Kick-off: benchtop dispensing machine for two-component glue

Contract electronics assemblers want to lay glue on small circuit boards without a line robot. They run and repair the machine themselves, so a stopped machine must be back at work the same day with hand tools and catalogue spares. We need a three-axis benchtop dispenser that meters, mixes and places the glue.

**Work**
- Boards of 34 x 41 mm, 16 to a load, each held within 0.3 mm. The loaded holder lifts out by hand and goes back only one way round.
- Needle field of at least 250 x 250 mm, with 80 mm of height over the holder.
- 400 mm/s across the field; repeatability ±0.05 mm.
- 6 kg on the table. The vertical axis takes 4 kg at the needle besides its own head.

**Glue**
- Resin and hardener with mineral filler, about 1 Pa·s: 10 ml/min mixed, through a standard luer needle of 0.6 mm bore. Pressure limit 16 bar.
- Supply from 30 ml luer-lock barrels, or from the customer's tanks through 6 mm lines. Tank glue must stay warm up to the head.
- Anything that mixed glue can cure in comes off within five minutes.

**Site**
- Bench place 1,000 mm wide and 750 mm deep, with all controllers and cable bends. Two people lift the machine: 65 kg at most.
- Indoors. 230 V, 750 W; shop air at 5 to 7 bar.
- Emergency stop to ISO 13850: motion, pumps and glue flow end, and nothing restarts without a reset.

**Business**
- 300 machines a year. Parts and labour up to 5,000 dollars each.
- We are a small machine builder. Tooling for the whole product may cost 35,000 dollars, and two fitters do the assembly.

# The design

**What the glue and the boards ask of the axes**

A board is only 34 mm wide, so the head must reach speed in a few millimetres. I take 10 m/s²: 400 mm/s is then reached in 0.4² / (2 × 10) = 8 mm. The cross axis is the worst case. It carries the vertical unit, the glue head and the extra 4 kg, by estimate 14 kg. That is 140 N sideways, high above the bench.

**A moving table under a fixed bridge**

The table runs fore and aft, a carriage crosses the bridge, and a slide on it lifts the head. If the bridge moved instead, its drive would also push the beam, the columns and the cross drive. Here the table axis moves about 10.5 kg, with 6 kg of load.

One column with a free arm would open the machine on one side. But 140 N at 313 mm above the upper bolts bends one column by 140 × 313³ / (3 × 70,000 × 1.23×10⁵) = 0.17 mm. Two columns tied by a stiff beam sway an eighth of that, 0.02 mm. So there are two, each 32 x 72 mm.

**Screws, and motors folded back**

A toothed belt as the drive would be cheaper, but its stretch would fall straight on the bead. I use ball screws, with a 1:1 belt only between motor and screw. One turn is 100 mm of belt and 10 mm of travel, so a belt error reaches the needle ten times smaller.

The 10 mm lead gives 500 mm/s at 3,000 rpm. A 5 mm lead would stop at 250 mm/s, which suits only the vertical axis.

Cross motor: the load reflects as 14 × (0.010/2π)² = 3.5×10⁻⁵ kg m², and the 0.65 kg screw adds 2.1×10⁻⁵. At 10 m/s² the screw turns up at 6,283 rad/s², which takes 0.35 N m before the rotor and pulleys. A 100 W servo rated at 0.32 N m would run above its rating at every start and corner; the 200 W one has 0.64 N m. The table gets the same motor, screw, bearing block, cap and motor plate, for fewer spares and larger batches.

The vertical axis holds about 9.5 kg, or 93 N. Its 100 W servo gives 2π × 0.32 × 0.9 / 0.005 = 362 N. A ball screw runs back under load, so this axis has a spring-applied brake. It must hold 93 × 0.005 / 2π = 0.07 N m and is rated at 0.32 N m. In the motor it would lose the head as soon as the belt breaks, so it sits on the screw itself, above the top cap. A belt that breaks in the run still lets the head fall until the stop button sets the brake, and the guard must keep hands out of that. For a new belt the tray is lifted out first, as the needle would meet it 4 mm before the end of the travel. Then the brake hub's set screw is loosened and the head let down by hand onto its lower buffers, as brake and cap have to come off.

With the table motor in line, stub, shaft and motor would end 164 mm behind the bearing block's inner face, 110 mm past the present back of the base. With a base long enough to cover it, the bench depth would be about 780 mm. Folded under the screw, the motor fits inside the base.

Each axis has two profile rails with four blocks. On the cross axis some 137 N hangs about 110 mm ahead of rails 40 mm apart: about 190 N on each block, small for a 15 mm block rated at some 5,000 N. An angular contact pair fixes each screw at the belt end, and the other end floats. Two 10 mm buffers at each end take the peak drive force of 1,080 N at 6.9 MPa. Run into at 500 mm/s with the power cut, they must also take 14 × 0.5² / 2 = 1.8 J, and 1 J from the screw, before the rotor and pulleys; their length must be checked for that before release.

**Metering, mixing and cutting off**

Air pressure on a barrel would give a flow that changes with temperature, and filler wears gear pumps. Each component gets a progressive cavity pump: 4 × 0.5 × 4 × 28 = 224 mm³ a turn. For 5 ml/min each pump turns at 22 rpm; its drive reaches 120.

The needle takes most of the pressure: 128 × 1 × 0.015 × 1.67×10⁻⁷ / (π × 0.0006⁴) = 7.9 bar. A sensor at each outlet stops both pumps at 16 bar.

Valves ahead of the mixer would never touch mixed glue, but the mixer would drip after every shot. I put one needle valve just above the tip and accept that mixed glue passes through it. Its stem and air cylinder fill the space above the seat, so the mixer comes in from the side, 35 degrees from vertical. Two front screws free the valve, which slides off the mixer on two pins; then the mixer's knurled nut comes off.

A spring shuts the valve without air. It presses with 16 N, against 5 N from 16 bar on the 2 mm needle. Whether the 11 N left beat the friction of three O-rings must be measured; if not, the spring must be stronger. A three-way ball valve on each pump selects barrel or hose.

**Sixteen boards, one way round**

The lift-out tray has 4 x 4 pockets with 0.15 mm of play. A hole and a slot in its underside take two table pins placed off centre, so it seats one way only. The pins add at most 0.1 mm at the farthest pocket corner.

**Frame and parts for 300 a year**

A cast or welded steel frame would be stiff, but it works against the lifting limit. The beam weighs about 2.5 kg in aluminium; the same walls in steel weigh 7.3 kg. Nine extruded profiles make sides, nose, columns, beam, beds, covers and heater boxes. Their dies cost far less than casting dies, which the tooling budget rules out for the many small blocks. The profiles are sawn. On the beds, the rail and block seats are milled in one set-up with a shoulder for the first rail.

Blocks, slides and manifold are milled from 6061. Panels and the other boxes are laser cut and bent, which needs no tools of their own. Rails, screws, servos, rotor and stator sets, ball valves and supplies are bought.

**Leads, hoses and the stop circuit**

The fixed harness climbs inside the right column. A drag chain with a 45.5 mm bend radius takes it to the carriage; the thickest lines in it are 6 mm. Tank glue runs through 6 mm hose to the carriage, and through a heated hose from there to each pump.

The servos run on 48 V. The stop button drops a safety relay that opens the 48 V line, sets the brake, shuts the needle and cuts the pumps. Only the reset button picks it up again. That keeps no hand clear of axes that push with 1,080 N, and two of them run on unbraked once the power is cut: the working space needs a guard that stays locked until all stand still and keeps them off while open, within the bench place and the 65 kg.

The two heater controllers hang on the right column, and the dosing controller stands on the bench, partly in line with them. Side by side they would make the machine 1,035 mm wide.

**Two fitters, and the way back in**

Each axis is built as a module. The base is screwed together with its electrics, then come the table axis, the bridge, the table, the vertical unit, the head and the side boxes. The two deck halves then slide in from the rear, and the dosing controller comes last. For service each comes out after one screw, and most of the electrics are then open from above. The 24 V supply and the safety relay lie under the table axis.

**Check against the brief**

- Same-day repair: to be tested, above all for the 24 V supply and the safety relay under the table axis. If they take too long, they must move aside. The ball screws have machined ends, so spares must be stocked.
- Board position: not shown yet. Drawn sizes give at most 0.25 mm of play along either edge; the other 0.05 mm must cover the pocket's tolerance, still to be set, and the board's, to be asked of the buyer.
- Lift-out, one way round: met.
- Field and height: met, 300 x 300 mm and 96 mm over the tray.
- Speed: met, 500 mm/s. The drivers' current limits end full peak force at 330 mm/s. Once lowered to save power, they must still allow 400 mm/s within 8 mm.
- Repeatability: to be tested. The sway of 0.02 mm uses part of it.
- Table load of 6 kg: met. A start at 10 m/s² takes 0.30 of the motor's 0.64 N m, before the rotor and pulleys.
- 4 kg at the needle: the drive force meets it; the brake is to be tested.
- Glue flow and 16 bar: to be tested; the needle alone takes 7.9 bar.
- Barrels: met, one of 30 ml on a luer lock for each pump.
- Warm tank glue: missed between base and carriage, where the 6 mm hose is not heated. Whether the last hose warms the glue again is to be tested. The 6 mm hose must be heated as well, which takes more power, a larger drag chain and a way up outside the column, where so thick a hose cannot bend.
- Five-minute change: to be tested.
- Bench place: met without the guard, about 900 x 670 mm. Still to be checked with it, as head and table travel out past the base.
- Mass: estimated at 55 kg without the guard; to be weighed with it.
- Power: missed if everything runs at its rating at once. Motors then draw 590 W, hoses 80 W and pumps 72 W, and controls and supply losses take the sum past 750 W. The draw in normal work is to be tested. The drivers' current limits must come down until the sum, with the added heating, fits; full force then ends at a lower speed.
- Air at 5 to 7 bar: met if seal friction stays under 18 N. At 5 bar the piston has 38 N against a 20 N spring.
- Emergency stop: to be tested on each machine. Its circuit's performance level, at least c, must be calculated first.
- Cost and tooling: not costed. Shared axis parts, sawn profiles and untooled sheet serve it. Both sums are due before release.
- Two fitters for 300 a year: not shown. At some 1,700 hours a year each, they have 11 hours a machine; the assembly time must be worked out.

Weak spots still open:
- Glue left standing cures in the valve as well as in the mixer. The control must purge in time, for which the buyer has to name the pot life.
- The decks need 500 mm behind the machine to draw out, so it must be pulled away from a wall. Whether the buyer's benches allow that is to be asked.
- The dowels between columns and base sit in two round holes 62 mm apart. Their fit depends on hole spacing and must be watched on the first machine; the column's second hole must become a slot, as for the beam's dowels.

To do next, as the model that follows has none of these changes yet:
1. Guard: no release without it.
2. Hose heating: also before release, as it changes the chain and the way up to it.
3. Current limits: also before release, set once the added heating is known.
4. Column dowels: a slot for the second of each pair, before the first machine is built.

design.py (build123d, millimetres) builds the pieces and their assembly, and ends with product, the parts list, where each made piece names the folder of its shop programs. Its other words: bodies: what moves as one, the first standing still; joins: how the copies of a body hold; joints: a tree, each at 0 in the pose drawn; stops: copies that meet at the end of a range; loops: pins that close a linkage; couples: gears, screws, belts and cables; springs: their two ends; cables: drawn only; order: each copy with the way it comes from, and how far; show: about six seconds of the product at work; beside: lies by the product; limp: a chain's hinge; carries: the load of its use; yearly: how many are made in a year; spec: the ratings, loads, sizes and flows of such a product; drives: what moves each axis; tools: tool points with their payload; unit: two parts of one bought reducer or screw. Part 1 of 6:

FILE: design.py
"""Benchtop servo glue dispenser: three ball screw axes and a two-component metering head."""

import math
from types import SimpleNamespace as Sizes

from build123d import *


SIDES = (-1, 1)
RIGHT, BACK, UP = Vector(1, 0, 0), Vector(0, 1, 0), Vector(0, 0, 1)
LEFT, FRONT, DOWN = -RIGHT, -BACK, -UP
ADD, CUT = Mode.ADD, Mode.SUBTRACT
LEAD_IN = 0.5
SHEET, PLATE = 1.5, 2

# Metric screws: pitch, clearance hole, counterbore, and each standard's head (diameter, height, key)
PITCH = {3: 0.5, 4: 0.7, 5: 0.8, 6: 1, 10: 1.5}
CLEARANCE = {3: 3.4, 4: 4.5, 5: 5.5, 6: 6.6}
COUNTERBORE = {3: 6, 4: 8, 5: 10, 6: 11}
WASHERS = {3: (7, 3.2, 0.5), 4: (9, 4.3, 0.8)}  # ISO 7089: outside, bore, thickness
SERRATED = {3: (6, 3.2, 0.5), 4: (8, 4.3, 0.8)}  # DIN 6798 A: outside, bore, height when tight
KEYS = {6: (2, 1.2, 1), 8: (3, 1.8, 1.4), 10: (3, 1.8, 1.4), 14: (5, 3, 2.3)}  # DIN 6885 A by shaft: width, depth in the shaft, depth in the hub; 40 mm servos come with a 3 mm key
CLINCH = Sizes(hole=4.2, shank=0.9, d=6.3, height=1.5)  # self-clinching nuts and standoffs M3
CAP, BUTTON, SUNK, GRUB = "ISO4762", "ISO7380", "ISO10642", "ISO4026"
SCREW_NAMES = {CAP: "Cap screw", BUTTON: "Button screw", SUNK: "Countersunk screw", GRUB: "Set screw"}
HEADS = {
    CAP: {3: (5.5, 3, 2.5), 4: (7, 4, 3), 5: (8.5, 5, 4), 6: (10, 6, 5)},
    BUTTON: {3: (5.7, 1.65, 2), 4: (7.6, 2.2, 2.5), 5: (9.5, 2.75, 3)},
    SUNK: {3: (6.72, 1.86, 2), 4: (8.96, 2.48, 2.5), 5: (11.2, 3.1, 3)},
    GRUB: {3: (3, 0, 1.5), 4: (4, 0, 2), 5: (5, 0, 2.5), 8: (8, 0, 4)},
}

# Base
BASE_HALF, BASE_FRONT, BASE_BACK, BASE_BOTTOM, BASE_TOP = 275, 42, 530, 32, 154
SIDE_WIDTH, WALL = 28, 2.5
SIDE_INNER = BASE_HALF - SIDE_WIDTH
SLOT_HEIGHTS, SLOT_MOUTH, SLOT_LIP, SLOT_WIDTH, SLOT_DEPTH = (50, 141), 9, 2, 15, 8
PORT_X, PORT_HEIGHTS = 262, (68, 122)
SILL_EDGE, SILL_REBATE, SILL_TOP = 200, 214, 42
DECK_TOP, DECK_PLAY, DECK_GROOVE = 152, 0.2, 3.5
DECK_TAB = Sizes(half=10, bottom=134, screw=140)
NOSE_TIP, NOSE_KNEE, NOSE_CREST = (-13, 108), (0, 68), (27, BASE_TOP)
NOSE_HALF = BASE_HALF - 1
NOSE_PORTS = [(5, 36.3), (-6, 108), (29, 149)]
NOSE_BLOCK_SIZE, NOSE_BLOCK_SCREWS = (14, 48, 140), [(34, 56), (34, 132)]  # depth, bottom, top
BUTTON_X, STOP_X, BUTTON_HOLE, STOP_HOLE = (74, 124, 224), 174, 19, 22
POWER_AT, SOCKET_AT, SOCKET_SCREWS = (194, 52), (-225, 53), 25
ROCKER = Sizes(face=(31, 25), hole=(28, 22), depth=20)  # KCD4 cut-out
SOCKET_HOLE = (19.6, 11.2)  # DE-9 cut-out, rear mounted
BULKHEAD_Y, BULKHEAD_THICK = (100, 385), 10
FOOT_SPOTS = [(s * 227, y) for s in SIDES for y in (82, 490)]
HARNESS_WINDOW = Sizes(z=95, width=40, height=36, corner=6)
TRAY_TOP = BASE_BOTTOM + PLATE
INLET_AT, INLET_HOLE, FAN_AT, FAN_SIZE, FAN_HOLES = (-190, 95), (48, 28), (-100, 95), 60, 50
SMALL_GLAND_AT, LINK_SOCKET_AT, GROMMET_HOLE, LEAD_HOLE, LINER, VENT_AT = (-230, 138), (150, 70), 20, 8, 1, (206, 95)
GLAND = Sizes(thread=25, shank=10, flats=30, length=30, bore=17)  # M25 x 1.5
SMALL_GLAND = Sizes(thread=12, shank=8, flats=15, length=22, bore=4)  # M12 x 1.5
LINK_SOCKET = Sizes(depth=16, nose=12, plug=48, cable=11)  # M25 x 1.5 in the panel
GLUE_SPOTS, AIR_SPOTS, UNION_THREAD = [(90, 90), (115, 90)], [(-203, 132), (-178, 132), (150, 110)], 12

# Electrics on the floor tray: centre, then width, length and height
DRIVE_SUPPLY = Sizes(at=(-132, 243), size=(124, 225, 41))
LOGIC_SUPPLY = Sizes(at=(-12, 172), size=(97, 99, 30))
CONTACTOR = Sizes(at=(-95, 435), size=(45, 58, 57))
SAFETY_RELAY = Sizes(at=(-12, 300), size=(90, 100, 23))
BUS_CLAMP = Sizes(at=(110, 450), size=(60, 70, 30))
MAINS_FILTER = Sizes(at=(-165, 440), size=(50, 60, 30))
SERVO_DRIVER = Sizes(at=(80, 305), size=(34, 118, 70), step=48)
MOTION_BOARD = Sizes(at=(122, 170), size=(150, 100), inset=5, columns=(-1, 0, 1), plugs={
    **{name: (12 * (i + i // 5) - 60, 38) for i, name in enumerate(("supply", "fan", "valve", "X driver", "X home", "dosing", "Y driver", "Z home", "Z driver", "brake"))},
    **{name: (24 * i - 60, -38) for i, name in enumerate(("pendant", "Y home", "start", "purge", "stop"))}})
EARTH_AT, NOSE_EARTH_AT, EAR, BOARD_THICK, STANDOFF = (-140, 496), (150, 24), 10, 1.6, 8

# Bridge
COLUMN_WIDTH, COLUMN_DEPTH, COLUMN_FRONT, COLUMN_BOTTOM, BRIDGE_TOP = 32, 72, 406, 30, 502
COLUMN_Y = COLUMN_FRONT + COLUMN_DEPTH / 2
COLUMN_TOP = BRIDGE_TOP + 1
COLUMN_HEIGHT = COLUMN_TOP - COLUMN_BOTTOM
COLUMN_INNER_WALL, COLUMN_END_WALL, COLUMN_BOLTS = 7, 6, 25
X_LEAD_AT, CAP_OPENING = (15.5, 427), Sizes(x=2.5, size=(22, 52), corner=4)  # in the right column and its cap
BEAM_HALF, BEAM_WALL, BEAM_LIP, BEAM_FRONT, BEAM_SHELF = 48, 9, 4, -16, 63
BEAM_PORTS = [(s * (BEAM_HALF - BEAM_WALL / 2), y) for s in SIDES for y in (0, 38)]
COLUMN_DOWEL, BEAM_DOWEL = Sizes(d=5, length=35, y=15), Sizes(d=4, length=16, y=29)
DOWEL_SLOT = Sizes(play=0.04, travel=1)  # takes the second dowel of a pair: play across the line of the two, and travel each way along it
BEAM_COVER = Sizes(length=592, height=76, thick=5, screws=(291, 15))
X_GUARD = Sizes(start=-105, end=59, half=36, back=116, foot=12, grommet=(80, -85))

# Axes. Each has its own frame: z along the screw toward the pulleys, from the face of the bearing block; y toward the motor.
FLANGE, SPACER, BED_FLOOR, CAP_PILOT, NUT_FLOAT, RUN_GAP = 10, 2, 9, 2, 0.5, 1.5
CAP_GAP, TAIL_FLOAT, BELT_TAKE_UP = 0.3, 0.5, 1
BUFFER = Sizes(d=10, length=6, stud=5)
DATUM, SEAT_STOCK = (3.5, 2), 0.5  # width and height of the master rail's shoulder, and what is milled off the profile
END_ROOM = BUFFER.length + FLANGE


def drive_sizes(**sizes):
    k = Sizes(**sizes)
    k.thread = END_ROOM + k.slide + k.travel + BUFFER.length
    k.pair_end = k.shoulder + 2 * k.bearing[2]
    k.block_length = k.pair_end + CAP_PILOT
    k.cap_top = k.block_length + CAP_GAP + k.cap[2]
    k.key_length = k.pulley_length - 4
    k.buffer_spots = [(s * k.buffers[0], k.buffers[1]) for s in SIDES]
    k.plate_holes = [(s * k.plate_x, y) for s in SIDES for y in k.plate_rows]
    k.pulley_end = k.pulley_start + k.pulley_length
    k.screw_end = k.pulley_end + k.past_pulley
    k.pulley_d = k.teeth * k.tooth_pitch / math.pi - 2 * k.pitch_line
    k.slot = k.plate_screw + 1
    k.nut_holes = [(a * k.nut_circle / 2 * math.cos(math.radians(k.nut_angle)), b * k.nut_circle / 2 * math.sin(math.radians(k.nut_angle))) for a in SIDES for b in SIDES]
    k.motor_holes = [(a * k.motor_circle / math.sqrt(8), b * k.motor_circle / math.sqrt(8)) for a in SIDES for b in SIDES]
    return k


# 1610 ball screw, 7001 and 6000 bearings, 60 mm servo, HTD 5M belt, MGN15 rails
LARGE = drive_sizes(
    d=16, lead=10, travel=300, slide=96, buffers=(19, 0), nut=28, nut_length=37, flange=48, flats=40, nut_circle=38, nut_angle=45, nut_screw=5,
    bearing=(12, 28, 8), tail_bearing=(10, 26, 8), shoulder=3, shoulder_bore=23, locknut=(18, 6), tail_block=14, stub=10,
    seat=40, half=24, top=-20, toe=(16, 14), block_screw=5, block_x=17.5, block_rows=(-9, 13), tail_x=17.5, notch=26,
    cap=(21.5, 18.5, 5), cap_holes=(16.5, 13), plate=8, plate_half=22, plate_x=8, plate_rows=(26, 35.5), plate_screw=4,
    motor=60, motor_length=80, motor_flange=8, pilot=50, motor_circle=70, motor_screw=5, shaft=14, shaft_length=30,
    centres=80, teeth=20, tooth_pitch=5, pitch_line=0.57, belt=9, hub=28, pulley_start=32, pulley_length=18, past_pulley=0,
    rail=(15, 10), rail_length=400, rail_start=-417, rail_pitch=40, rail_sink=4.5, runner=(32, 42, 16), runner_holes=(25, 20), runner_thread=4, runners=(30, 74))
# 1205 ball screw that runs on into a brake, 708 and 626 bearings, 40 mm servo, HTD 3M belt, MGN12 rails
SMALL = drive_sizes(
    d=12, lead=5, travel=100, slide=78, buffers=(25.5, -12), nut=24, nut_length=21, flange=40, flats=30, nut_circle=32, nut_angle=30, nut_screw=4,
    bearing=(8, 22, 7), tail_bearing=(6, 19, 6), shoulder=3, shoulder_bore=17, locknut=(13, 4), tail_block=12, stub=6,
    seat=18, half=31, top=-19, toe=None, block_screw=4, block_x=18.5, block_rows=(4.5, 14), tail_x=15, notch=33,
    cap=(17.5, 16, 4), cap_holes=(12.5, 11.5), plate=6, plate_half=31, plate_x=25, plate_rows=(-9, 9), plate_screw=3,
    motor=40, motor_length=100, motor_flange=5, pilot=30, motor_circle=46, motor_screw=4, shaft=8, shaft_length=25,
    centres=51, teeth=20, tooth_pitch=3, pitch_line=0.38, belt=6, hub=18, pulley_start=24, pulley_length=16, past_pulley=45,
    rail=(12, 8), rail_length=200, rail_start=-212, rail_pitch=25, rail_sink=4.5, runner=(27, 35, 13), runner_holes=(20, 15), runner_thread=3.5, runners=(20, 56))
RING_SPLIT = {(12, 28, 8): 17.1, (10, 26, 8): 15.1, (8, 22, 7): 12.5, (6, 19, 6): 10.2, (6, 13, 5): 8.2}  # outside of each inner ring
HUB_LENGTH, SHAFT_FLAT = 6, 0.5

Z_LIFT = 35  # how far the head can still rise
CARRIAGE_X, X_ORIGIN, Y_ORIGIN, Z_ORIGIN = -14, (214, 429, BRIDGE_TOP - BEAM_HALF), (0, 476, 148), (372, 632)
# end: where the face of the slide that takes the nut stands; gauge and rail_seat place the rails
X = Sizes(name="X", k=LARGE, frame=Plane(X_ORIGIN, DOWN, RIGHT).location, end=CARRIAGE_X + LARGE.slide / 2 - X_ORIGIN[0], gauge=20, rail_seat=LARGE.seat, on="frame", moves="carriage")
Y = Sizes(name="Y", k=LARGE, frame=Plane(Y_ORIGIN, RIGHT, BACK).location, end=-218, gauge=36, rail_seat=-2, on="frame", moves="table")
Z = Sizes(name="Z", k=SMALL, frame=Pos(CARRIAGE_X, *Z_ORIGIN), end=-END_ROOM - Z_LIFT, gauge=32.5, rail_seat=SMALL.seat, on="carriage", moves="head")
AXES = (X, Y, Z)
# The faces that are milled along each bed, as (from x, to x) and y; the first lies against the master rail's shoulder
X.pads, Z.pads = ([((-half, half + 1), a.rail_seat)] for a in (X, Z) for half in [a.gauge + a.k.rail[0] / 2])
Y.pads = [*(((s * Y.gauge - LARGE.rail[0] / 2, s * Y.gauge + LARGE.rail[0] / 2 + 1), Y.rail_seat) for s in SIDES), ((-LARGE.half - 1, LARGE.half + 1), LARGE.seat)]

BEAM_ENDS = (-BASE_HALF - X_ORIGIN[0], BASE_HALF - X_ORIGIN[0])
CARRIAGE_FRONT, CARRIAGE_CHEEKS = -21, -33
CARRIAGE_STEPS = (BEAM_FRONT + BEAM_WALL - RUN_GAP, BEAM_FRONT - RUN_GAP)
Y_HALF, Y_TROUGH, Y_TROUGH_WALL, Y_WALL_TOP, Y_CROWN, Y_EAVES = 59, 26, 5, -16.5, -38, -34
DECK_SPAN = (Y_HALF - DECK_GROOVE + DECK_PLAY, SIDE_INNER + DECK_GROOVE - DECK_PLAY)
Y_WING = Y.rail_seat - DATUM[1] - 1  # what reaches over the rails' seats stays above this
Y_LEAD_HOLE = (-14, LARGE.seat, -360)  # for the home sensor's lead
Y_ENDS = (BASE_FRONT + PLATE - Y_ORIGIN[1], BASE_BACK - Y_ORIGIN[1])
Y_COVER_PORTS, Y_BLOCK_PORTS, Y_BED_PORTS = [(s * 54, -29) for s in SIDES], [(s * 43.5, -13.5) for s in SIDES], [(s * 49, 2) for s in SIDES]
SADDLE_HALF, SADDLE_THICK, SADDLE_CHEEK, SADDLE_TOP, NUT_HOUSING_HALF, NUT_HOUSING_FOOT = 72, 6.5, 11.5, -40, 19, 18
Z_HALF, Z_BACK, Z_WALL_FRONT, Z_BOTTOM, Z_CAP, Z_TOP = 51, 24, -12.5, -228, 42, 50
Z_COVER_HALF, Z_COVER_THICK, Z_COVER_SCREWS = 37, 3, 15
SCREW_BRAKE = Sizes(d=37, height=28, flange=3, ears=23, bore=12.6, hub=(12, 1, 36), screw=32, lead=16)  # heights from the top cap; hub: diameter, bottom, top
BRAKE_LEAD_AT = (-40, 47)  # where the brake's lead rises through the motor hood
SLIDE_FRONT, SLIDE_CHEEKS, SLIDE_HALF, SLIDE_TOP = -17, -26, 51, 22
Z_HOOD = Sizes(back=75, bottom=-102, lap=14, vent=(22, 4), vent_y=48, vent_start=-77, vent_pitch=9.6, vents=13)
SENSOR = Sizes(width=13.4, height=18, thick=6, slot=(5, 9), foot=20, foot_thick=3, screws=(9, 16))
FLAG = Sizes(blade=12, foot=19, width=12, screws=(7, 14), row=4.5)

# Drag chain, 14 x 34 inside
LINK = Sizes(pitch=25, height=18, width=42, cheek=2, bar=(7, 2), pin=5, tongue=26, screws=7, play=0.4, swing=(-3, 35))
CHAIN_Y, CHAIN_RADIUS, CHAIN_ANCHOR_X, CHAIN_BEND_X, LYING_LINKS, ROLLING_LINKS = 470, 45.5, 214, -139, 10, 14
CHAIN_LOW = BRIDGE_TOP + LINK.height / 2 + LINK.play
CHAIN_HIGH = CHAIN_LOW + 2 * CHAIN_RADIUS
CHAIN_BRACKET = Sizes(start=-26, end=84, depth=46, drop=26, unions=((75, 19), (75, 37)))

# Table and fixture
TABLE_SIZE, TABLE_Y = (210, 230, 8), 265
FIXTURE_AT, CARRIER_SIZE, TRAY_SIZE, CARRIER_NOTCH = (-11, 255), (260, 288, 12), (236, 264, 12), (92, 6, 12)  # notch: mouth, slope, depth
WORKPIECE, POCKET_PLAY, POCKET_PITCH, POCKETS, POCKET_DEPTH, FINGER_WAYS = (34, 41), 0.15, (53, 60), 4, 3, (22, 20)
POCKET = [size + POCKET_PLAY for size in WORKPIECE]
TRAY_PIN = Sizes(d=6, length=24, play=0.03, depth=5, spots=[(-POCKET_PITCH[0], -POCKET_PITCH[1]), (2 * POCKET_PITCH[0], POCKET_PITCH[1])])
STOP_LEG, STOP_WIDTH, STOP_THICK, STOP_CORNER, STOP_LEAD_IN = 42, 11.8, 6, 3.5, 2

# Head
HEAD_TOP, HEAD_HALF, HEAD_THICK, HEAD_HEIGHT, HEAD_CHAMFER = 659, 56, 8, 340, 0.5
HEAD_SCREWS = Sizes(x=45.5, first=13, pitch=34, rows=4)
HEAD_DOWEL = Sizes(d=4, length=10, proud=4, heights=(-30, -64))
HEAD_DOWEL_ROOM = HEAD_DOWEL.proud + 1
SPARE_HOLES = [(23.5, -178), (21, -195.5), (18, -213), (11.5, -247)]
GLUE_Y, PUMP_TILT, PUMP_ORIGIN, NEEDLE_TIP = 316, 35, (76, 465), (-32, 281)
MANIFOLD = Sizes(half=46, front=-17, back=22, length=76, face=4, cross=-61, outlet=3.2, passage=3, screws=40.5, rows=(-8, -38, -68), inner_screws=27)
OUTLET = Sizes(half=32, depth=12, thick=7, boss=15, height=16, thread=16)
PRESSURE_SENSOR = Sizes(x=10, z=-62, head=(12, 4.5), pocket=(13, 5), thread=10, shank=4.5, floor=-4.5, groove=(5, 3.5), join=-40)
MIXER = Sizes(flange=(14, 3), neck=9, d=7, bore=5, step=4.5, tip=3, outlet=1.5, taper=(165, 172), elements=10)
MIXER_NUT = Sizes(d=24, length=10)
PUMP_X = 20
HOUSING = Sizes(width=34, depth=32, length=100, spigot=(22, 14), chamber=14, chamber_top=42, bearing_top=61, shim=1, inlet=33, access=77, thread=26, recess=(20, 22, 1))
PUMP_BEARING, PUMP_SEAL, STATOR = (6, 13, 5), (44, 4), Sizes(d=18, liner=12, gasket=1, squeeze=0.2, length=42, rotor=4, grip=0.1, throw=0.5, pitch=14, peg=-26)
PUMP_LINK = Sizes(d=10, bore=6.4, pins=(-7, 33), ends=4, pin=2.5, pin_hole=2.6)
SPIGOT_SEAL, PEG_POCKET = Sizes(bore=18.5, cord=1.5, gap=1.2), (4.1, 2)
PUMP_SHAFT = Sizes(d=6, bottom=PUMP_LINK.pins[1] - PUMP_LINK.ends, top=81, collar=(8, 2))
COUPLING = Sizes(d=12, start=71, length=20)
GEAR_MOTOR = Sizes(d=26, face=103, length=78, pilot=(9, 2), shaft=(6, 18), holes=8.5)
DRIVE_TUBE = Sizes(d=32, length=92, nose=8, bore=27, thread=28)
DRIVE_CAP = Sizes(d=33, length=12, spigot=6, socket=12)
PLUG_LENGTH, BOOT_LENGTH = 36, 24
FEED_X, FEED_THREAD, FEED_SEAL = 82, 8, Sizes(bore=9, cord=1.5, depth=1.2)
FEED_VALVE = Sizes(half=9, depth=12, reach=21, port=6, stem=8, square=5, screws=(7, 9.5))
FEED_HANDLE = Sizes(half=11, end=6.5, bottom=12, top=66, waist=(24, 44), span=(16, 26))
ADAPTER = Sizes(half=14, end=FEED_X - PUMP_X - HOUSING.width / 2, bore=5)
BARREL, LIP_GRIP = Sizes(d=24, start=74, end=166), 0.08
LUER_LOCK = Sizes(collar=10, thread=7.8, pitch=2.5, length=8.4, cone=10.5)  # ISO 80369-7
VALVE_FRAME = Sizes(half=8, front=-14, back=16, bottom=45, top=119, bore=10, floor=88, guide=(8, 4), ports=(90, 110), window=(10, 58, 78), thread=12, thread_depth=7.5, corner=(2.2, 3.2), screws=[(-5, 55.7), (5, 81)])
VALVE_MOUNT = Sizes(screws=[(0, 68), (-2, 95)], pins=[(2.5, 49), (2.5, 105)], pin=(4, 8), proud=2.5, slot=(4.04, 3))
VALVE_BODY = Sizes(bottom=23, thread=10, shoulder=31, d=12, spigot=8, top=53, bore=3, seat=26, orifice=1.2, peg=(49, 3.1, 1), packing=(3.6, 35.1, 1.4))
# The mixer's socket; floor, step, shoulder and mouth are measured along the mixer from the valve's axis
BRANCH = Sizes(half=3.8, floor=7, step=9.5, shoulder=11.3, mouth=14, seal=(3, 1), gland=4.6)
LUER = Sizes(tip=3.97, length=7.5, taper=0.06, bore=2)  # ISO 80369-7
NEEDLE_SEAT, GUIDE_BOTTOM = VALVE_BODY.seat - 0.3 * (VALVE_BODY.bore - VALVE_BODY.orifice), VALVE_FRAME.floor - VALVE_FRAME.guide[1]
NEEDLE_D, NEEDLE_PRESS, VALVE_STROKE, PISTON_SPAN, SPRING_TOP, ROD_SEAL, BACK_UP = 2, 0.02, 1.5, (94, 102), 112.5, (4.6, 2.4), 0.6
NOZZLE_NUT, TIP_LENGTH = Sizes(d=17, bottom=19, top=29, lip=2, hole=6.9), 12  # the hole passes an ISO 80369-7 hub of 6.73 and catches its lugs
TEE_AT = (246, 300, 706)

# Side boxes, each from the middle of its front's lower edge
AIR = Sizes(at=(-348, 380, 158), half=28, depth=130, height=227, lip=13, gauge=189, outlets=(11, 150.5), regulator=121, dial=71, rockers=(50.5, 27.5), knob=(14, 197))
SLIM_ROCKER = Sizes(face=(27, 12), hole=(24, 9), depth=16)
CRADLE = Sizes(front=-16, back=132, left=-32, right=39.5, height=80, screws=(-2, (15, 66)), column_screws=(10, 72))
TEMP = Sizes(at=(335.5, 409, 400), width=56, height=102, depth=124, back=3, screws=(24, 47), controller=64.5, cut_out=45, face=48, rocker=20)  # 1/16 DIN controllers
TEMP_REAR = Sizes(gland=22, earth=45, relay=65, fuse=89, fuse_thread=12, fuse_depth=28)
DOSE = Sizes(at=(399, 5, 3), half=117, depth=150, height=101, corner=12, tab=15, screen=(-43.5, 49), buttons=(34, (29, 64)), readout=(67.5, 80), regulator=(70, 41), slits=(178, (6, 94)))
SCREEN = Sizes(face=(104, 60), hole=(100, 56), depth=18)
READOUT = Sizes(face=(28, 20), hole=(25, 17), depth=24)
DOSING_BOARD = Sizes(at=(-52, 85), size=(100, 70), inset=5, columns=SIDES, plugs={
    "pump A": (-34, 22), "pump B": (-8, 22), "trigger": (16, 24), "supply": (34, 24), "halt": (-31, -25), "screen": (-12, -25), "sensors": (-1, -25), "stop": (10, -25), "start": (22, -25), "readout": (34, -25)})
DOSING_SUPPLY = Sizes(at=(51, 92), size=(97, 82, 36))
DOSE_REAR = Sizes(link=(-20, 60), air=[(85, 70), (55, 70)], inlet=(-80, 60), earth=(-30, 135), shell_earth=(100, 60))

# Frames of the sub-assemblies
ORIGIN = Location()
COLUMNS = {s: Pos(s * BASE_HALF, COLUMN_Y, COLUMN_BOTTOM) for s in SIDES}
SLOPE = (Vector(0, *NOSE_CREST) - Vector(0, *NOSE_TIP)).normalized()
SLOPE_MIDDLE, SLOPE_NORMAL = (Vector(0, *NOSE_CREST) + Vector(0, *NOSE_TIP)) / 2 + SLOPE, RIGHT.cross(SLOPE)
TABLE = Pos(0, TABLE_Y, Y_ORIGIN[2] - SADDLE_TOP)
CARRIER = Pos(*FIXTURE_AT, TABLE.position.Z + TABLE_SIZE[2])
TRAY = CARRIER * Pos(0, 0, CARRIER_SIZE[2])
STOPS = [TRAY * Pos(a * CARRIER_SIZE[0] / 2, b * CARRIER_SIZE[1] / 2) * Rot(0, 0, turn) for a, b, turn in ((-1, -1, 0), (1, -1, 90), (1, 1, 180), (-1, 1, 270))]
HEAD = Pos(CARRIAGE_X, Z_ORIGIN[0] + SLIDE_CHEEKS - HEAD_THICK, HEAD_TOP)
PUMP_UNIT = Pos(PUMP_ORIGIN[0], GLUE_Y, PUMP_ORIGIN[1]) * Rot(0, PUMP_TILT, 0)
PUMPS = [PUMP_UNIT * Pos(s * PUMP_X, 0, 0) for s in SIDES]
FEEDS = [PUMP_UNIT * Pos(-FEED_X, 0, 0), PUMP_UNIT * Pos(FEED_X, 0, 0) * Rot(0, 0, 180)]
VALVE = Pos(NEEDLE_TIP[0], GLUE_Y, NEEDLE_TIP[1])
TILT_SIN, TILT_COS = math.sin(math.radians(PUMP_TILT)), math.cos(math.radians(PUMP_TILT))
MIXER_REACH = (PUMP_ORIGIN[0] - NEEDLE_TIP[0]) / TILT_SIN
JUNCTION = Pos(0, 0, PUMP_ORIGIN[1] - NEEDLE_TIP[1] - MIXER_REACH * TILT_COS) * Rot(0, PUMP_TILT, 0)  # in the valve, with z up the mixer
DECKS = [Pos(s * sum(DECK_SPAN) / 2, 0, 0) for s in SIDES]
AIR_BOX, DOSE_BOX = Pos(AIR.at), Pos(DOSE.at)
TEMP_BOXES = [Pos(TEMP.at) * Pos(i * TEMP.width, 0, 0) for i in range(2)]
X.flag = Plane((32, 15, X.end - LARGE.slide), LEFT, DOWN).location
Y.flag = Plane((0, NUT_HOUSING_FOOT, Y.end - LARGE.slide + 18), RIGHT, BACK).location
Z.flag = Plane((39.5, 6, Z.end), LEFT, UP).location
X.sensor = Plane((X.flag.position.X - SHEET / 2, LARGE.seat, -422), LEFT, DOWN).location
Y.sensor = Pos(SHEET / 2, LARGE.seat, -403)
Z.sensor = Pos(Z.flag.position.X - SHEET / 2, SMALL.seat, -8)


# Features

def spot(frame, *point):
    return (frame * Pos(*point)).position


def heading(frame, way):
    return spot(frame, Vector(way)) - frame.position


def facing(point, way):
    """A place whose z points along way; on an upright face its y points up."""
    way = Vector(way)
    return Plane(point, RIGHT if abs(way.Z) > 0.99 else UP.cross(way), way).location


def block(xs, ys, zs, mode=ADD):
    with Locations([(sum(xs) / 2, sum(ys) / 2, sum(zs) / 2)]):
        Box(*(abs(b - a) for a, b in (xs, ys, zs)), mode=mode)


def pin(start, way, d, length, mode=ADD):
    with Locations(facing(start, way)):
        Cylinder(d / 2, length, align=(Align.CENTER, Align.CENTER, Align.MIN), mode=mode)


def patch(us, vs, corner=0, mode=ADD):
    """A rectangle of a sketch, between two values each way."""
    with Locations((sum(us) / 2, sum(vs) / 2)):
        size = abs(us[1] - us[0]), abs(vs[1] - vs[0])
        RectangleRounded(*size, corner, mode=mode) if corner else Rectangle(*size, mode=mode)


def outline(points, mode=ADD):
    """A polygon of a sketch; a third number rounds that corner."""
    if sum(a[0] * b[1] - a[1] * b[0] for a, b in zip(points, [*points[1:], points[0]])) < 0:
        points = points[::-1]
    face = Face(Wire.make_polygon([p[:2] for p in points]))
    for u, v, radius in (p for p in points if p[2:] and p[2]):
        face = face.fillet_2d(radius, [face.vertices().sort_by_distance((u, v, 0))[0]])
    add(face, mode=mode)


def mirrored(half):
    return [*half, *((-p[0], *p[1:]) for p in half[::-1])]


def across(axis, at):
    """The sketch plane at a value of x (sketch in y, z), y (in x, z) or z (in x, y)."""
    return {"x": Plane.YZ.offset(at), "y": Plane.XZ.offset(-at), "z": Plane.XY.offset(at)}[axis]


def turned(profile, mode=ADD):
    """Revolves (diameter, z) corners about z."""
    with BuildSketch(Plane.XZ) as half:
        outline([(d / 2, z) for d, z in profile])
    revolve(half.sketch, Axis.Z, mode=mode)


def hexagon(flats, zs, mode=ADD):
    with BuildSketch(across("z", zs[0])) as section:
        RegularPolygon(flats / 2, 6, major_radius=False)
    extrude(section.sketch, zs[1] - zs[0], mode=mode)


def folded(axis, span, line, thick, radius=None):
    """Sheet bent square along a line of its one face, over a span of the axis; the metal lies left of the line."""
    radius, line = radius or thick, [Vector(p) for p in line]
    ways = [(b - a).normalized() for a, b in zip(line, line[1:])]
    near, far = [], []
    for point, before, after in zip(line, [None, *ways], [*ways, None]):
        turn = round(before.cross(after).Z) if before is not None and after is not None else 0
        shifted = point + sum((UP.cross(w) for w in (before, after) if w is not None), Vector()) * thick
        near.append((point.X, point.Y, turn and radius + thick * (turn > 0)))
        far.append((shifted.X, shifted.Y, turn and radius + thick * (turn < 0)))
    with BuildSketch(across(axis, span[0])) as section:
        outline(near + far[::-1])
    extrude(section.sketch, span[1] - span[0], dir={"x": RIGHT, "y": BACK, "z": UP}[axis])


def hole(spots, way, d, depth, kind="through", pitch=0):
    """kind: through, drill (ends in the point), flat, fit (H7, flat floor), ream (H7, ends in the point), tap (of that pitch) or sink (90 degrees)."""
    r = d / 2
    point = [(r, depth), (0, depth + 0.6 * r)]
    floor = {"drill": point, "ream": point, "sink": [(r - depth, depth), (0, depth)]}.get(kind, [(r, depth), (0, depth)])
    cutter = Solid.revolve(Face(Wire.make_polygon([(u, 0, w) for u, w in [(0, 0), (r, 0), *floor]])), 360, Axis.Z)
    with Locations([facing(s, way) for s in spots]):
        add(cutter, mode=CUT)


def tapped(spots, way, size, depth, pitch=None, through=False):
    pitch = pitch or PITCH[size]
    hole(spots, way, size - pitch, depth + (0 if through else 2.5 * pitch), "through" if through else "drill")
    hole(spots, way, size, depth, "tap", pitch)


def seat(point, way, d, depth):
    """An H7 bore with its lead-in."""
    hole([point], way, d, depth, "fit")
    hole([point], way, d + 2 * LEAD_IN, LEAD_IN, "sink")


def slot(start, end, width, mode=ADD):
    """A slot of a sketch, between the centres of its ends."""
    SlotCenterPoint((Vector(start) + Vector(end)) / 2, end, width, mode=mode)


def hole_and_slot(spots, way, d, depth, kind):
    """Takes two dowels that stand in another piece: a hole locates on the first, and a slot that points at it clocks on the second."""
    first, second = map(Vector, spots)
    hole([first], way, d, depth, kind)
    with BuildSketch(Plane(second, second - first, way)) as opening:
        slot((-DOWEL_SLOT.travel, 0), (DOWEL_SLOT.travel, 0), d + DOWEL_SLOT.play)
    extrude(opening.sketch, depth, dir=way, mode=CUT)


def window(axis, span, centres, size, corner=0):
    with BuildSketch(across(axis, span[0])) as opening:
        for u, v in centres:
            patch((u - size[0] / 2, u + size[0] / 2), (v - size[1] / 2, v + size[1] / 2), corner)
    extrude(opening.sketch, span[1] - span[0], dir={"x": RIGHT, "y": BACK, "z": UP}[axis], mode=CUT)


# Screws

FITTED = {}  # (standard, size, length): the place and the body of each copy
CLINCHED = []  # the place of each self-clinching nut, and the copy that it is pressed into


def screw_name(standard, size, length):
    return f"{SCREW_NAMES[standard]} M{size}x{length}"


class Screws:
    """A pattern of screws: where their heads bear, the way they point, the thickness they clamp, and each (frame, body) that has the pattern."""

    def __init__(self, standard, size, length, grip, seats, way, *mounts):
        self.standard, self.size, self.length, self.grip, self.way = standard, size, length, grip, Vector(way)
        self.seats, self.mounts, self.names = [Vector(s) for s in seats], mounts or [(ORIGIN, "frame")], []
        copies = FITTED.setdefault((standard, size, length), [])
        for frame, body in self.mounts:
            self.names.append([f"{screw_name(standard, size, length)}-{len(copies) + i + 1}" for i in range(len(self.seats))])
            copies += [(frame * facing(s, -self.way), body) for s in self.seats]

    def seen(self, frame, mount, along):
        shift = frame.inverse() * self.mounts[mount][0] if frame else ORIGIN
        return [spot(shift, s + self.way * along) for s in self.seats], heading(shift, self.way)

    def clearance(self, frame=None, mount=0, sunk=0):
        """The holes of the clamped piece, counterbored from sunk above the seats."""
        if sunk:
            hole(*self.seen(frame, mount, -sunk), COUNTERBORE[self.size], sunk, "flat")
        hole(*self.seen(frame, mount, 0), CLEARANCE[self.size], self.grip)
        if self.standard == SUNK:
            head = HEADS[SUNK][self.size][0]
            hole(*self.seen(frame, mount, 0), head, (head - CLEARANCE[self.size]) / 2, "sink")

    def threads(self, frame=None, mount=0, through=0):
        """The tapped holes: blind, or through a wall of that thickness."""
        depth = through or math.ceil(2 * (self.length - self.grip + 1.5 * PITCH[self.size])) / 2
        tapped(*self.seen(frame, mount, self.grip), self.size, depth, through=bool(through))

    def washer_places(self, thick):
        return [frame * facing(s + self.way * thick, -self.way) for frame, _ in self.mounts for s in self.seats]

    def clinched(self, host, sheet):
        """Gives each screw a self-clinching nut behind the sheet of that copy."""
        self.sheet, self.nuts = sheet, [f"Clinch nut-{len(CLINCHED) + i + 1}" for i in range(len(self.seats))]
        CLINCHED.extend((self.mounts[0][0] * facing(s + self.way * (self.grip + sheet), self.way), host) for s in self.seats)
        return self

    def nut_holes(self, frame=None):
        hole(*self.seen(frame, 0, self.grip), CLINCH.hole, self.sheet, "fit")

    def nut_step(self, travel=10):
        return put(self.nuts, heading(self.mounts[0][0], self.way), travel)

    def thread_list(self, depth, frame=None):
        """The same holes, as a bought unit lists them."""
        spots, way = self.seen(frame, 0, self.grip)
        return [thread(False, self.size, PITCH[self.size], s, s + way * depth) for s in spots]

    def step(self, mount=0):
        return put(self.names[mount], heading(self.mounts[mount][0], -self.way), self.length + 1)


def thread(male, d, pitch, start, end):
    return {"male": male, "d": d, "pitch": pitch, "from": start, "to": end}


def put(copies, way=None, travel=60):
    step = {"put": [copies] if isinstance(copies, str) else list(copies)}
    return step if way is None else {**step, "from": way, "travel": travel}


def on(frame, body="frame"):
    return frame, body


def corners(du, dv, centre=(0, 0)):
    return [(centre[0] + a * du, centre[1] + b * dv) for a in SIDES for b in SIDES]


def ears(unit):
    return [(unit.at[0], unit.at[1] + s * (unit.size[1] + EAR) / 2) for s in SIDES]


def board_holes(board, centre=(0, 0)):
    return [(centre[0] + a * (board.size[0] / 2 - board.inset), centre[1] + b * (board.size[1] / 2 - board.inset)) for a in board.columns for b in SIDES]


def rail_holes(k):
    return [k.rail_pitch * (i + 0.5) for i in range(k.rail_length // k.rail_pitch)]


def key_top(shaft):
    width, deep, _ = KEYS[shaft]
    return shaft / 2 - deep + width


def runner_places(axis):
    return [(s * axis.gauge, axis.rail_seat, axis.end - z) for s in SIDES for z in axis.k.runners]


# Base
BULKHEAD_SCREWS = {s: Screws(CAP, 5, 30, SIDE_WIDTH - SLOT_DEPTH, [(s * (BASE_HALF - SLOT_DEPTH), y, z) for y in BULKHEAD_Y for z in SLOT_HEIGHTS], LEFT * s) for s in SIDES}
NOSE_BLOCKS = {s: Pos(s * PORT_X, BASE_FRONT, 0) for s in SIDES}
NOSE_BLOCK_BOLTS = Screws(CAP, 4, 16, 9, [(0, -9, z) for z in PORT_HEIGHTS], BACK, *(on(NOSE_BLOCKS[s]) for s in SIDES))
NOSE_SCREWS = {s: Screws(BUTTON, 3, 8, PLATE, [(s * (NOSE_HALF + PLATE), *p) for p in NOSE_PORTS], LEFT * s) for s in SIDES}
END_PLATE_SCREWS = {s: Screws(BUTTON, 3, 8, PLATE, [(s * (NOSE_HALF + PLATE), *p) for p in NOSE_BLOCK_SCREWS], LEFT * s) for s in SIDES}
SOCKET = facing((SOCKET_AT[0], 0, SOCKET_AT[1]), FRONT)
SOCKET_BOLTS = Screws(CAP, 3, 6, WALL, [(s * SOCKET_SCREWS / 2, 0, 0) for s in SIDES], DOWN, on(SOCKET))
REAR_FACE = BASE_BACK + PLATE
REAR_SCREWS = {s: Screws(BUTTON, 4, 10, PLATE, [(s * PORT_X, REAR_FACE, z) for z in PORT_HEIGHTS], FRONT) for s in SIDES}
TRAY_SCREWS = {s: Screws(BUTTON, 4, 10, PLATE, [(s * (SILL_EDGE + SILL_REBATE) / 2, y, BASE_BOTTOM) for y in (130, 290, 450)], UP) for s in SIDES}
DRIVERS = [Sizes(at=(SERVO_DRIVER.at[0] + i * SERVO_DRIVER.step, SERVO_DRIVER.at[1]), size=SERVO_DRIVER.size) for i in range(3)]
UNIT_SCREWS = Screws(BUTTON, 3, 6, PLATE, [(*p, TRAY_TOP + PLATE) for u in (DRIVE_SUPPLY, LOGIC_SUPPLY, CONTACTOR, SAFETY_RELAY, BUS_CLAMP, MAINS_FILTER, *DRIVERS) for p in ears(u)], DOWN).clinched("Floor tray-1", PLATE)
MOTION_SCREWS = Screws(BUTTON, 3, 6, BOARD_THICK, [(*p, BASE_BOTTOM + STANDOFF + BOARD_THICK) for p in board_holes(MOTION_BOARD, MOTION_BOARD.at)], DOWN)
# Earth studs in floor tray, rear panel, temperature bracket, dosing chassis, nose and dosing shell. Each seat is masked for coating, and a serrated washer bites into it
EARTH_SEATS = [Pos(*EARTH_AT, TRAY_TOP), facing((EARTH_AT[0], BASE_BACK, 52), FRONT), TEMP_BOXES[0] * facing((-2, TEMP.depth, TEMP_REAR.earth), FRONT), DOSE_BOX * Pos(*DOSE_REAR.earth, SHEET),
               Pos(*NOSE_EARTH_AT, BASE_BOTTOM + WALL), DOSE_BOX * facing((SHEET - DOSE.half, *DOSE_REAR.shell_earth), RIGHT) * Rot(0, 0, 180)]
EARTH_LUGS = [f * Pos(0, 0, SERRATED[4][2]) for f in EARTH_SEATS]
EARTH_STUDS = [Screws(BUTTON, 4, 10, wall, [(0, 0, -wall)], UP, on(f)) for f, wall in zip(EARTH_SEATS, (PLATE, PLATE, TEMP.back, SHEET, WALL, SHEET))]
BITE = SERRATED[3][2]  # a screw that bonds one piece to the next has a serrated washer under its head
DECK_SCREWS = Screws(BUTTON, 3, 8, BITE + PLATE, [(f.position.X, REAR_FACE + PLATE + BITE, DECK_TAB.screw) for f in DECKS], FRONT).clinched("Rear panel-1", PLATE)
FAN = facing((FAN_AT[0], BASE_BACK, FAN_AT[1]), FRONT)
FAN_SCREWS = Screws(BUTTON, 4, 10, PLATE, [(*p, -PLATE) for p in corners(FAN_HOLES / 2, FAN_HOLES / 2)], UP, on(FAN))

# Bridge
COLUMN_SPOTS = [(COLUMN_Y + s * COLUMN_BOLTS, z) for s in SIDES for z in SLOT_HEIGHTS]
COLUMN_SCREWS = {s: Screws(CAP, 6, 14, COLUMN_INNER_WALL, [(s * (BASE_HALF + COLUMN_INNER_WALL), *p) for p in COLUMN_SPOTS], LEFT * s) for s in SIDES}
BEAM_SCREWS = {s: Screws(CAP, 4, 16, COLUMN_INNER_WALL, [(*p, z + s * COLUMN_INNER_WALL) for p in BEAM_PORTS], DOWN * s, on(X.frame)) for s, z in zip(SIDES, BEAM_ENDS)}
COLUMN_DOWELS = {s: [(s * SIDE_INNER, COLUMN_Y + a * COLUMN_DOWEL.y, z) for a, z in zip(SIDES, PORT_HEIGHTS)] for s in SIDES}
BEAM_DOWELS = {s: [(a * (BEAM_HALF - BEAM_WALL / 2), BEAM_DOWEL.y, z) for a in SIDES] for s, z in zip(SIDES, BEAM_ENDS)}
COLUMN_CAPS = {s: Pos(s * (BASE_HALF + COLUMN_WIDTH / 2), COLUMN_Y, COLUMN_TOP) for s in SIDES}
CAP_SCREWS = Screws(BUTTON, 3, 8, PLATE, [(*p, PLATE) for p in corners(8, (COLUMN_DEPTH - COLUMN_END_WALL) / 2)], DOWN, *(on(COLUMN_CAPS[s]) for s in SIDES))
BEAM_COVER_AT = Pos(0, COLUMN_FRONT, X_ORIGIN[2])
BEAM_COVER_SCREWS = {s: Screws(BUTTON, 3, 10, BEAM_COVER.thick, [(s * BEAM_COVER.screws[0], -BEAM_COVER.thick, b * BEAM_COVER.screws[1]) for b in SIDES], BACK, on(BEAM_COVER_AT)) for s in SIDES}
BEAM_BACK = LARGE.seat + BED_FLOOR
GUARD_SCREWS = Screws(BUTTON, 3, 6, SHEET, [(X_GUARD.half + 7.5, BEAM_BACK + SHEET, z) for z in (X_GUARD.start + 20, X_GUARD.end - 30)], FRONT, on(X.frame))

# Axes
for axis in AXES:
    k, fixed, moving = axis.k, on(axis.frame, axis.on), on(axis.frame, axis.moves)
    large, wall = k is LARGE, BED_FLOOR if k is LARGE else Z_BACK - k.seat
    rail_grip = k.rail[1] - k.rail_sink
    axis.rail_screws = Screws(CAP, 3, 10 if large else 8, rail_grip, [(s * axis.gauge, axis.rail_seat - rail_grip, k.rail_start + z) for s in SIDES for z in rail_holes(k)], BACK, fixed)
    axis.runner_face = axis.rail_seat - k.runner[2]
    grip = {"X": 6.5, "Y": 4.5, "Z": 5}[axis.name]
    spots = [(u, axis.runner_face - grip, w) for x, _, z in runner_places(axis) for u, w in corners(k.runner_holes[0] / 2, k.runner_holes[1] / 2, (x, z))]
    axis.runner_screws = Screws(BUTTON if axis is Y else CAP, 3, 10 if axis is X else 8, grip, spots, BACK, moving)
    axis.nut_screws = Screws(BUTTON, k.nut_screw, 20 if large else 16, FLANGE, [(*p, axis.end + FLANGE) for p in k.nut_holes], DOWN, moving)
    grip = wall - HEADS[CAP][k.block_screw][1] * large
    axis.head_screws, axis.tail_screws = (
        Screws(CAP if large else BUTTON, k.block_screw, 12, grip, [(s * x, k.seat + grip, z) for s in SIDES for z in rows], FRONT, fixed)
        for x, rows in ((k.block_x, k.block_rows), (k.tail_x, [-k.thread - k.tail_block / 2])))
    axis.cap_screws = Screws(CAP, k.plate_screw, 12 if large else 10, k.cap_top - k.block_length, [(*p, k.cap_top) for p in corners(*k.cap_holes)], DOWN, fixed)
    stack = k.plate + WASHERS[k.plate_screw][2]
    axis.plate_screws = Screws(CAP, k.plate_screw, 16 if large else 12, stack, [(*p, k.block_length + stack) for p in k.plate_holes], DOWN, fixed)
    axis.motor_screws = Screws(CAP, k.motor_screw, 16 if large else 10, k.motor_flange, [(x, y + k.centres, k.block_length - k.motor_flange) for x, y in k.motor_holes], UP, fixed)
    hub = k.pulley_start + HUB_LENGTH / 2
    axis.pulley_screws = [
        Screws(GRUB, 3, 4, 0, [(0, -key_top(k.stub) - 4, hub)], BACK, on(axis.frame, f"{axis.name} screw")),
        Screws(GRUB, 3, 4, 0, [(0, k.centres + key_top(k.shaft) + 4, hub)], FRONT, on(axis.frame, f"{axis.name} rotor"))]
    axis.flag_screws = Screws(BUTTON, 3, 6, SHEET, [(x, FLAG.row, SHEET) for x in FLAG.screws], DOWN, on(axis.frame * axis.flag, axis.moves))
    axis.sensor_screws = Screws(BUTTON, 3, 8, SENSOR.foot_thick, [(0, -SENSOR.foot_thick, z) for z in SENSOR.screws], BACK, on(axis.frame * axis.sensor, axis.on))

BED_SCREWS = Screws(CAP, 5, 20, BED_FLOOR, [(s * 18, LARGE.seat, y - Y_ORIGIN[1]) for s in SIDES for y in BULKHEAD_Y], BACK, on(Y.frame))
HOUSING_SCREWS = Screws(SUNK, 4, 12, SADDLE_THICK, [(x, Y.runner_face - SADDLE_THICK, z) for x, z in corners(14.5, 16, (0, Y.end - 68))], BACK, on(Y.frame, "table"))
Y_FRONT_SCREWS = [Screws(BUTTON, 3, 8, PLATE, [(*p, Y_ENDS[0] - PLATE) for p in ports], UP, on(Y.frame)) for ports in (Y_COVER_PORTS, Y_BLOCK_PORTS)]
Y_REAR_SCREWS = [Screws(BUTTON, size, length, PLATE, [(*p, Y_ENDS[1] + PLATE) for p in ports], DOWN, on(Y.frame)) for size, length, ports in ((3, 8, Y_COVER_PORTS), (4, 10, Y_BED_PORTS))]
TABLE_SCREWS = Screws(SUNK, 4, 16, TABLE_SIZE[2], [(x, SADDLE_TOP - TABLE_SIZE[2], z) for x, z in corners(SADDLE_HALF - SADDLE_CHEEK / 2, 38, (0, Y.end - LARGE.slide / 2))], BACK, on(Y.frame, "table"))
CARRIER_SCREWS = Screws(CAP, 5, 12, 6, [(*p, 6) for p in corners(80, 80, (5, 10))], DOWN, on(CARRIER, "table"))
STOP_SCREWS = Screws(BUTTON, 4, 16, STOP_THICK, [(6, 6, STOP_THICK)], DOWN, *(on(f, "table") for f in STOPS))
Z_FIXED = on(Z.frame, "carriage")
Z_MOUNT_SCREWS = Screws(SUNK, 4, 14, Z_BACK - SMALL.seat, [(x, SMALL.seat, z) for x, z in corners(18, BEAM_HALF - 4.5, (0, X_ORIGIN[2] - Z_ORIGIN[1]))], BACK, Z_FIXED)
Z_CAP_SCREWS = Screws(BUTTON, 3, 16, Z_TOP - Z_CAP, [(s * 42, (SMALL.seat + Z_BACK) / 2, Z_TOP) for s in SIDES], DOWN, Z_FIXED)
BRAKE_SCREWS = Screws(BUTTON, 3, 8, SCREW_BRAKE.flange, [(s * SCREW_BRAKE.ears, 0, Z_TOP + SCREW_BRAKE.flange) for s in SIDES], DOWN, Z_FIXED)
BRAKE_HUB_SCREW = Screws(GRUB, 3, 3, 0, [(0, SHAFT_FLAT - SMALL.stub / 2 - 3, Z_TOP + SCREW_BRAKE.screw)], BACK, on(Z.frame, "Z screw"))
Z_COVER_BOLTS = [Screws(BUTTON, 3, 8, Z_COVER_THICK, [(s * Z_COVER_SCREWS, SMALL.top - Z_COVER_THICK, z) for s in SIDES], BACK, Z_FIXED) for z in ((Z_CAP + Z_TOP) / 2, -SMALL.thread - SMALL.tail_block / 2)]
HOOD_SCREWS = {s: Screws(BUTTON, 3, 6, SHEET, [(s * (Z_HALF + SHEET), (SMALL.seat + Z_BACK) / 2, z) for z in (Z_HOOD.bottom + 14, Z_CAP - 22)], LEFT * s, Z_FIXED) for s in SIDES}


def chain_pins(shift=0):
    """The pins (x, z) of the links that roll, from the last that lies on the beam, with the bend moved so far."""
    def path(s):
        bend, turn = start - CHAIN_BEND_X - shift, min(max((s - start + CHAIN_BEND_X + shift) / CHAIN_RADIUS, 0), math.pi)
        return Vector(start - min(s, bend) - CHAIN_RADIUS * math.sin(turn) + max(s - bend - math.pi * CHAIN_RADIUS, 0), CHAIN_LOW + CHAIN_RADIUS * (1 - math.cos(turn)))

    start, run = CHAIN_ANCHOR_X - LYING_LINKS * LINK.pitch, [0]
    for _ in range(ROLLING_LINKS):
        s = run[-1] + LINK.pitch
        for _ in range(4):
            s += LINK.pitch - (path(s) - path(run[-1])).length
        run.append(s)
    return [path(s) for s in run]


def chain_headings(pins):
    return [math.degrees(math.atan2(max(b.Y - a.Y, 0), a.X - b.X)) for a, b in zip(pins, pins[1:])]


def link_place(x, z, turn):
    return Pos(x, CHAIN_Y, z) * Rot(0, turn - 180, 0)


PINS = chain_pins()
LINKS = [link_place(CHAIN_ANCHOR_X - i * LINK.pitch, CHAIN_LOW, 0) for i in range(LYING_LINKS)] + [link_place(p.X, p.Y, turn) for p, turn in zip(PINS, chain_headings(PINS))]
CHAIN_ANCHOR, CHAIN_END = link_place(CHAIN_ANCHOR_X + LINK.pitch, CHAIN_LOW, 0), link_place(PINS[-1].X, CHAIN_HIGH, 180)

ANCHOR_SCREWS = Screws(SUNK, 3, 8, PLATE + LINK.play, [(LINK.pitch - LINK.tongue + 6, y, LINK.height / 2 - PLATE) for y in (-12, 2)], UP, on(CHAIN_ANCHOR))
CHAIN_END_SCREWS = Screws(SUNK, 3, 6, PLATE, [(LINK.tongue - 6, s * LINK.screws, PLATE - LINK.height / 2) for s in SIDES], DOWN, on(CHAIN_END, "carriage")).clinched("Chain bracket-1", PLATE)
BRACKET = Pos(0, Z_ORIGIN[0] + Z_HOOD.back, CHAIN_HIGH - LINK.height / 2)
BRACKET_SCREWS = Screws(BUTTON, 3, 5, PLATE, [(x, PLATE, 9 - CHAIN_BRACKET.drop) for x in (CHAIN_BRACKET.start + 8, 24)], FRONT, on(BRACKET, "carriage")).clinched("Z motor hood-1", SHEET)

# Head
ON_UNIT = on(PUMP_UNIT, "head")
HEAD_BOLTS = Screws(CAP, 4, 10, 4, [(s * HEAD_SCREWS.x, 4, -HEAD_SCREWS.first - i * HEAD_SCREWS.pitch) for s in SIDES for i in range(HEAD_SCREWS.rows)], BACK, on(HEAD, "head"))
HEAD_DOWELS = [(s * HEAD_SCREWS.x, HEAD_THICK, z) for s, z in zip(SIDES, HEAD_DOWEL.heights)]
FACE = MANIFOLD.front - MANIFOLD.face
MANIFOLD_BOLTS = Screws(CAP, 4, 50, MANIFOLD.back - FACE, [(s * MANIFOLD.screws, FACE, z) for s in SIDES for z in MANIFOLD.rows[::2]], BACK, ON_UNIT)
FACE_SCREWS = Screws(CAP, 4, 8, MANIFOLD.face, [(s * x, FACE, MANIFOLD.rows[1]) for s in SIDES for x in (MANIFOLD.screws, MANIFOLD.inner_screws)], BACK, ON_UNIT)
SPIGOT_SCREWS = Screws(GRUB, 4, 8, 0, [(s * PUMP_X, MANIFOLD.front, -HOUSING.spigot[1] / 2) for s in SIDES], BACK, ON_UNIT)
STATOR_SCREWS = Screws(GRUB, 4, 10, 0, [(s * PUMP_X, MANIFOLD.front, STATOR.peg) for s in SIDES], BACK, ON_UNIT)
OUTLET_SCREWS = Screws(SUNK, 4, 14, OUTLET.thick, [(s * 25, s * 6, -MANIFOLD.length - OUTLET.thick) for s in SIDES], UP, ON_UNIT)
GEAR_MOTOR_SCREWS = Screws(SUNK, 3, 16, GEAR_MOTOR.face - HOUSING.length + DRIVE_TUBE.nose, [(s * GEAR_MOTOR.holes, 0, HOUSING.length - DRIVE_TUBE.nose) for s in SIDES], UP, *(on(f, "head") for f in PUMPS))
COUPLING_SCREWS = [Screws(GRUB, 3, 3, 0, [(0, SHAFT_FLAT - PUMP_SHAFT.d / 2 - 3, z)], BACK, *(on(f, f"pump {n} rotor") for f, n in zip(PUMPS, "AB"))) for z in (HOUSING.access, HOUSING.access + 10)]
FEED_SCREWS = Screws(CAP, 4, 60, FEED_VALVE.half + ADAPTER.end, [(-FEED_VALVE.half, s * FEED_VALVE.screws[0], HOUSING.inlet + s * FEED_VALVE.screws[1]) for s in SIDES], RIGHT, *(on(f, "head") for f in FEEDS))
VALVE_BRACKET_SCREWS = Screws(SUNK, 3, 12, HEAD_THICK, [(x, MANIFOLD.back + HEAD_THICK, z) for x, z in VALVE_MOUNT.screws], FRONT, on(VALVE, "head"))
VALVE_SCREWS = Screws(CAP, 3, 35, VALVE_FRAME.back - VALVE_FRAME.front, [(x, VALVE_FRAME.front, z) for x, z in VALVE_FRAME.screws], BACK, on(VALVE, "head"))
VALVE_BODY_SCREW = Screws(GRUB, 3, 10, 0, [(0, VALVE_BODY.peg[2] - VALVE_BODY.spigot / 2 - 10, VALVE_BODY.peg[0])], BACK, on(VALVE, "head"))

# Side boxes
LID_SCREWS = Screws(BUTTON, 3, 5, SHEET, [(-AIR.half - SHEET, y, z) for y in (7.5, AIR.depth - 7.5) for z in (95, AIR.height - 20)], RIGHT, on(AIR_BOX)).clinched("Air case-1", SHEET)
AIR_BOX_SCREWS = Screws(BUTTON, 3, 8, 2 * PLATE, [(0, y, -SHEET - 2 * PLATE) for y in (30, AIR.depth - 30)], UP, on(AIR_BOX)).clinched("Air lid-1", SHEET)
CRADLE_SCREWS = Screws(BUTTON, 3, 6, PLATE, [(CRADLE.right + PLATE, CRADLE.screws[0], z) for z in CRADLE.screws[1]], LEFT, on(AIR_BOX)).clinched("Cradle-1", PLATE)
CLAMP_SCREWS = Screws(BUTTON, 4, 8, PLATE, [(PLATE - BASE_HALF, COLUMN_Y + s * COLUMN_BOLTS, AIR.at[2] + z) for s in SIDES for z in CRADLE.column_screws], LEFT)
SOLENOID, TIMER = (AIR_BOX * Pos(AIR.half - SHEET, 85, z) for z in (140, 60))
MODULE_SCREWS = Screws(BUTTON, 3, 8, SHEET, [(SHEET, 0, s * 12) for s in SIDES], LEFT, on(SOLENOID), on(TIMER))
TEMP_PORTS = corners(*TEMP.screws, (0, TEMP.height / 2))
TEMP_FRONT_SCREWS = Screws(BUTTON, 3, 8, PLATE + BITE, [(x, -PLATE - BITE, z) for x, z in TEMP_PORTS], BACK, *map(on, TEMP_BOXES))
TEMP_REAR_SCREWS = Screws(BUTTON, 3, 10, TEMP.back + BITE, [(x, TEMP.depth + TEMP.back + BITE, z) for x, z in TEMP_PORTS], FRONT, *map(on, TEMP_BOXES))
RELAYS = [f * Pos(0, TEMP.depth, TEMP_REAR.relay) for f in TEMP_BOXES]
RELAY_SCREWS = Screws(BUTTON, 3, 8, TEMP.back, [(s * 14, TEMP.back, 0) for s in SIDES], FRONT, *map(on, RELAYS))
TEMP_BRACKET_SCREWS = Screws(BUTTON, 4, 8, TEMP.back, [(BASE_HALF + 16, COLUMN_FRONT + COLUMN_DEPTH + TEMP.back, TEMP.at[2] + z) for z in (12, 80)], FRONT)
DOSE_TABS = corners(DOSE.half - 10, 45, (0, 82))
DOSE_TOP_SCREWS = Screws(SUNK, 3, 6, PLATE, [(*p, DOSE.height) for p in DOSE_TABS], DOWN, on(DOSE_BOX)).clinched("Dosing shell-1", SHEET)
DOSE_BOTTOM_SCREWS = Screws(BUTTON, 3, 5, SHEET, [(*p, 0) for p in DOSE_TABS], UP, on(DOSE_BOX)).clinched("Dosing shell-1", SHEET)
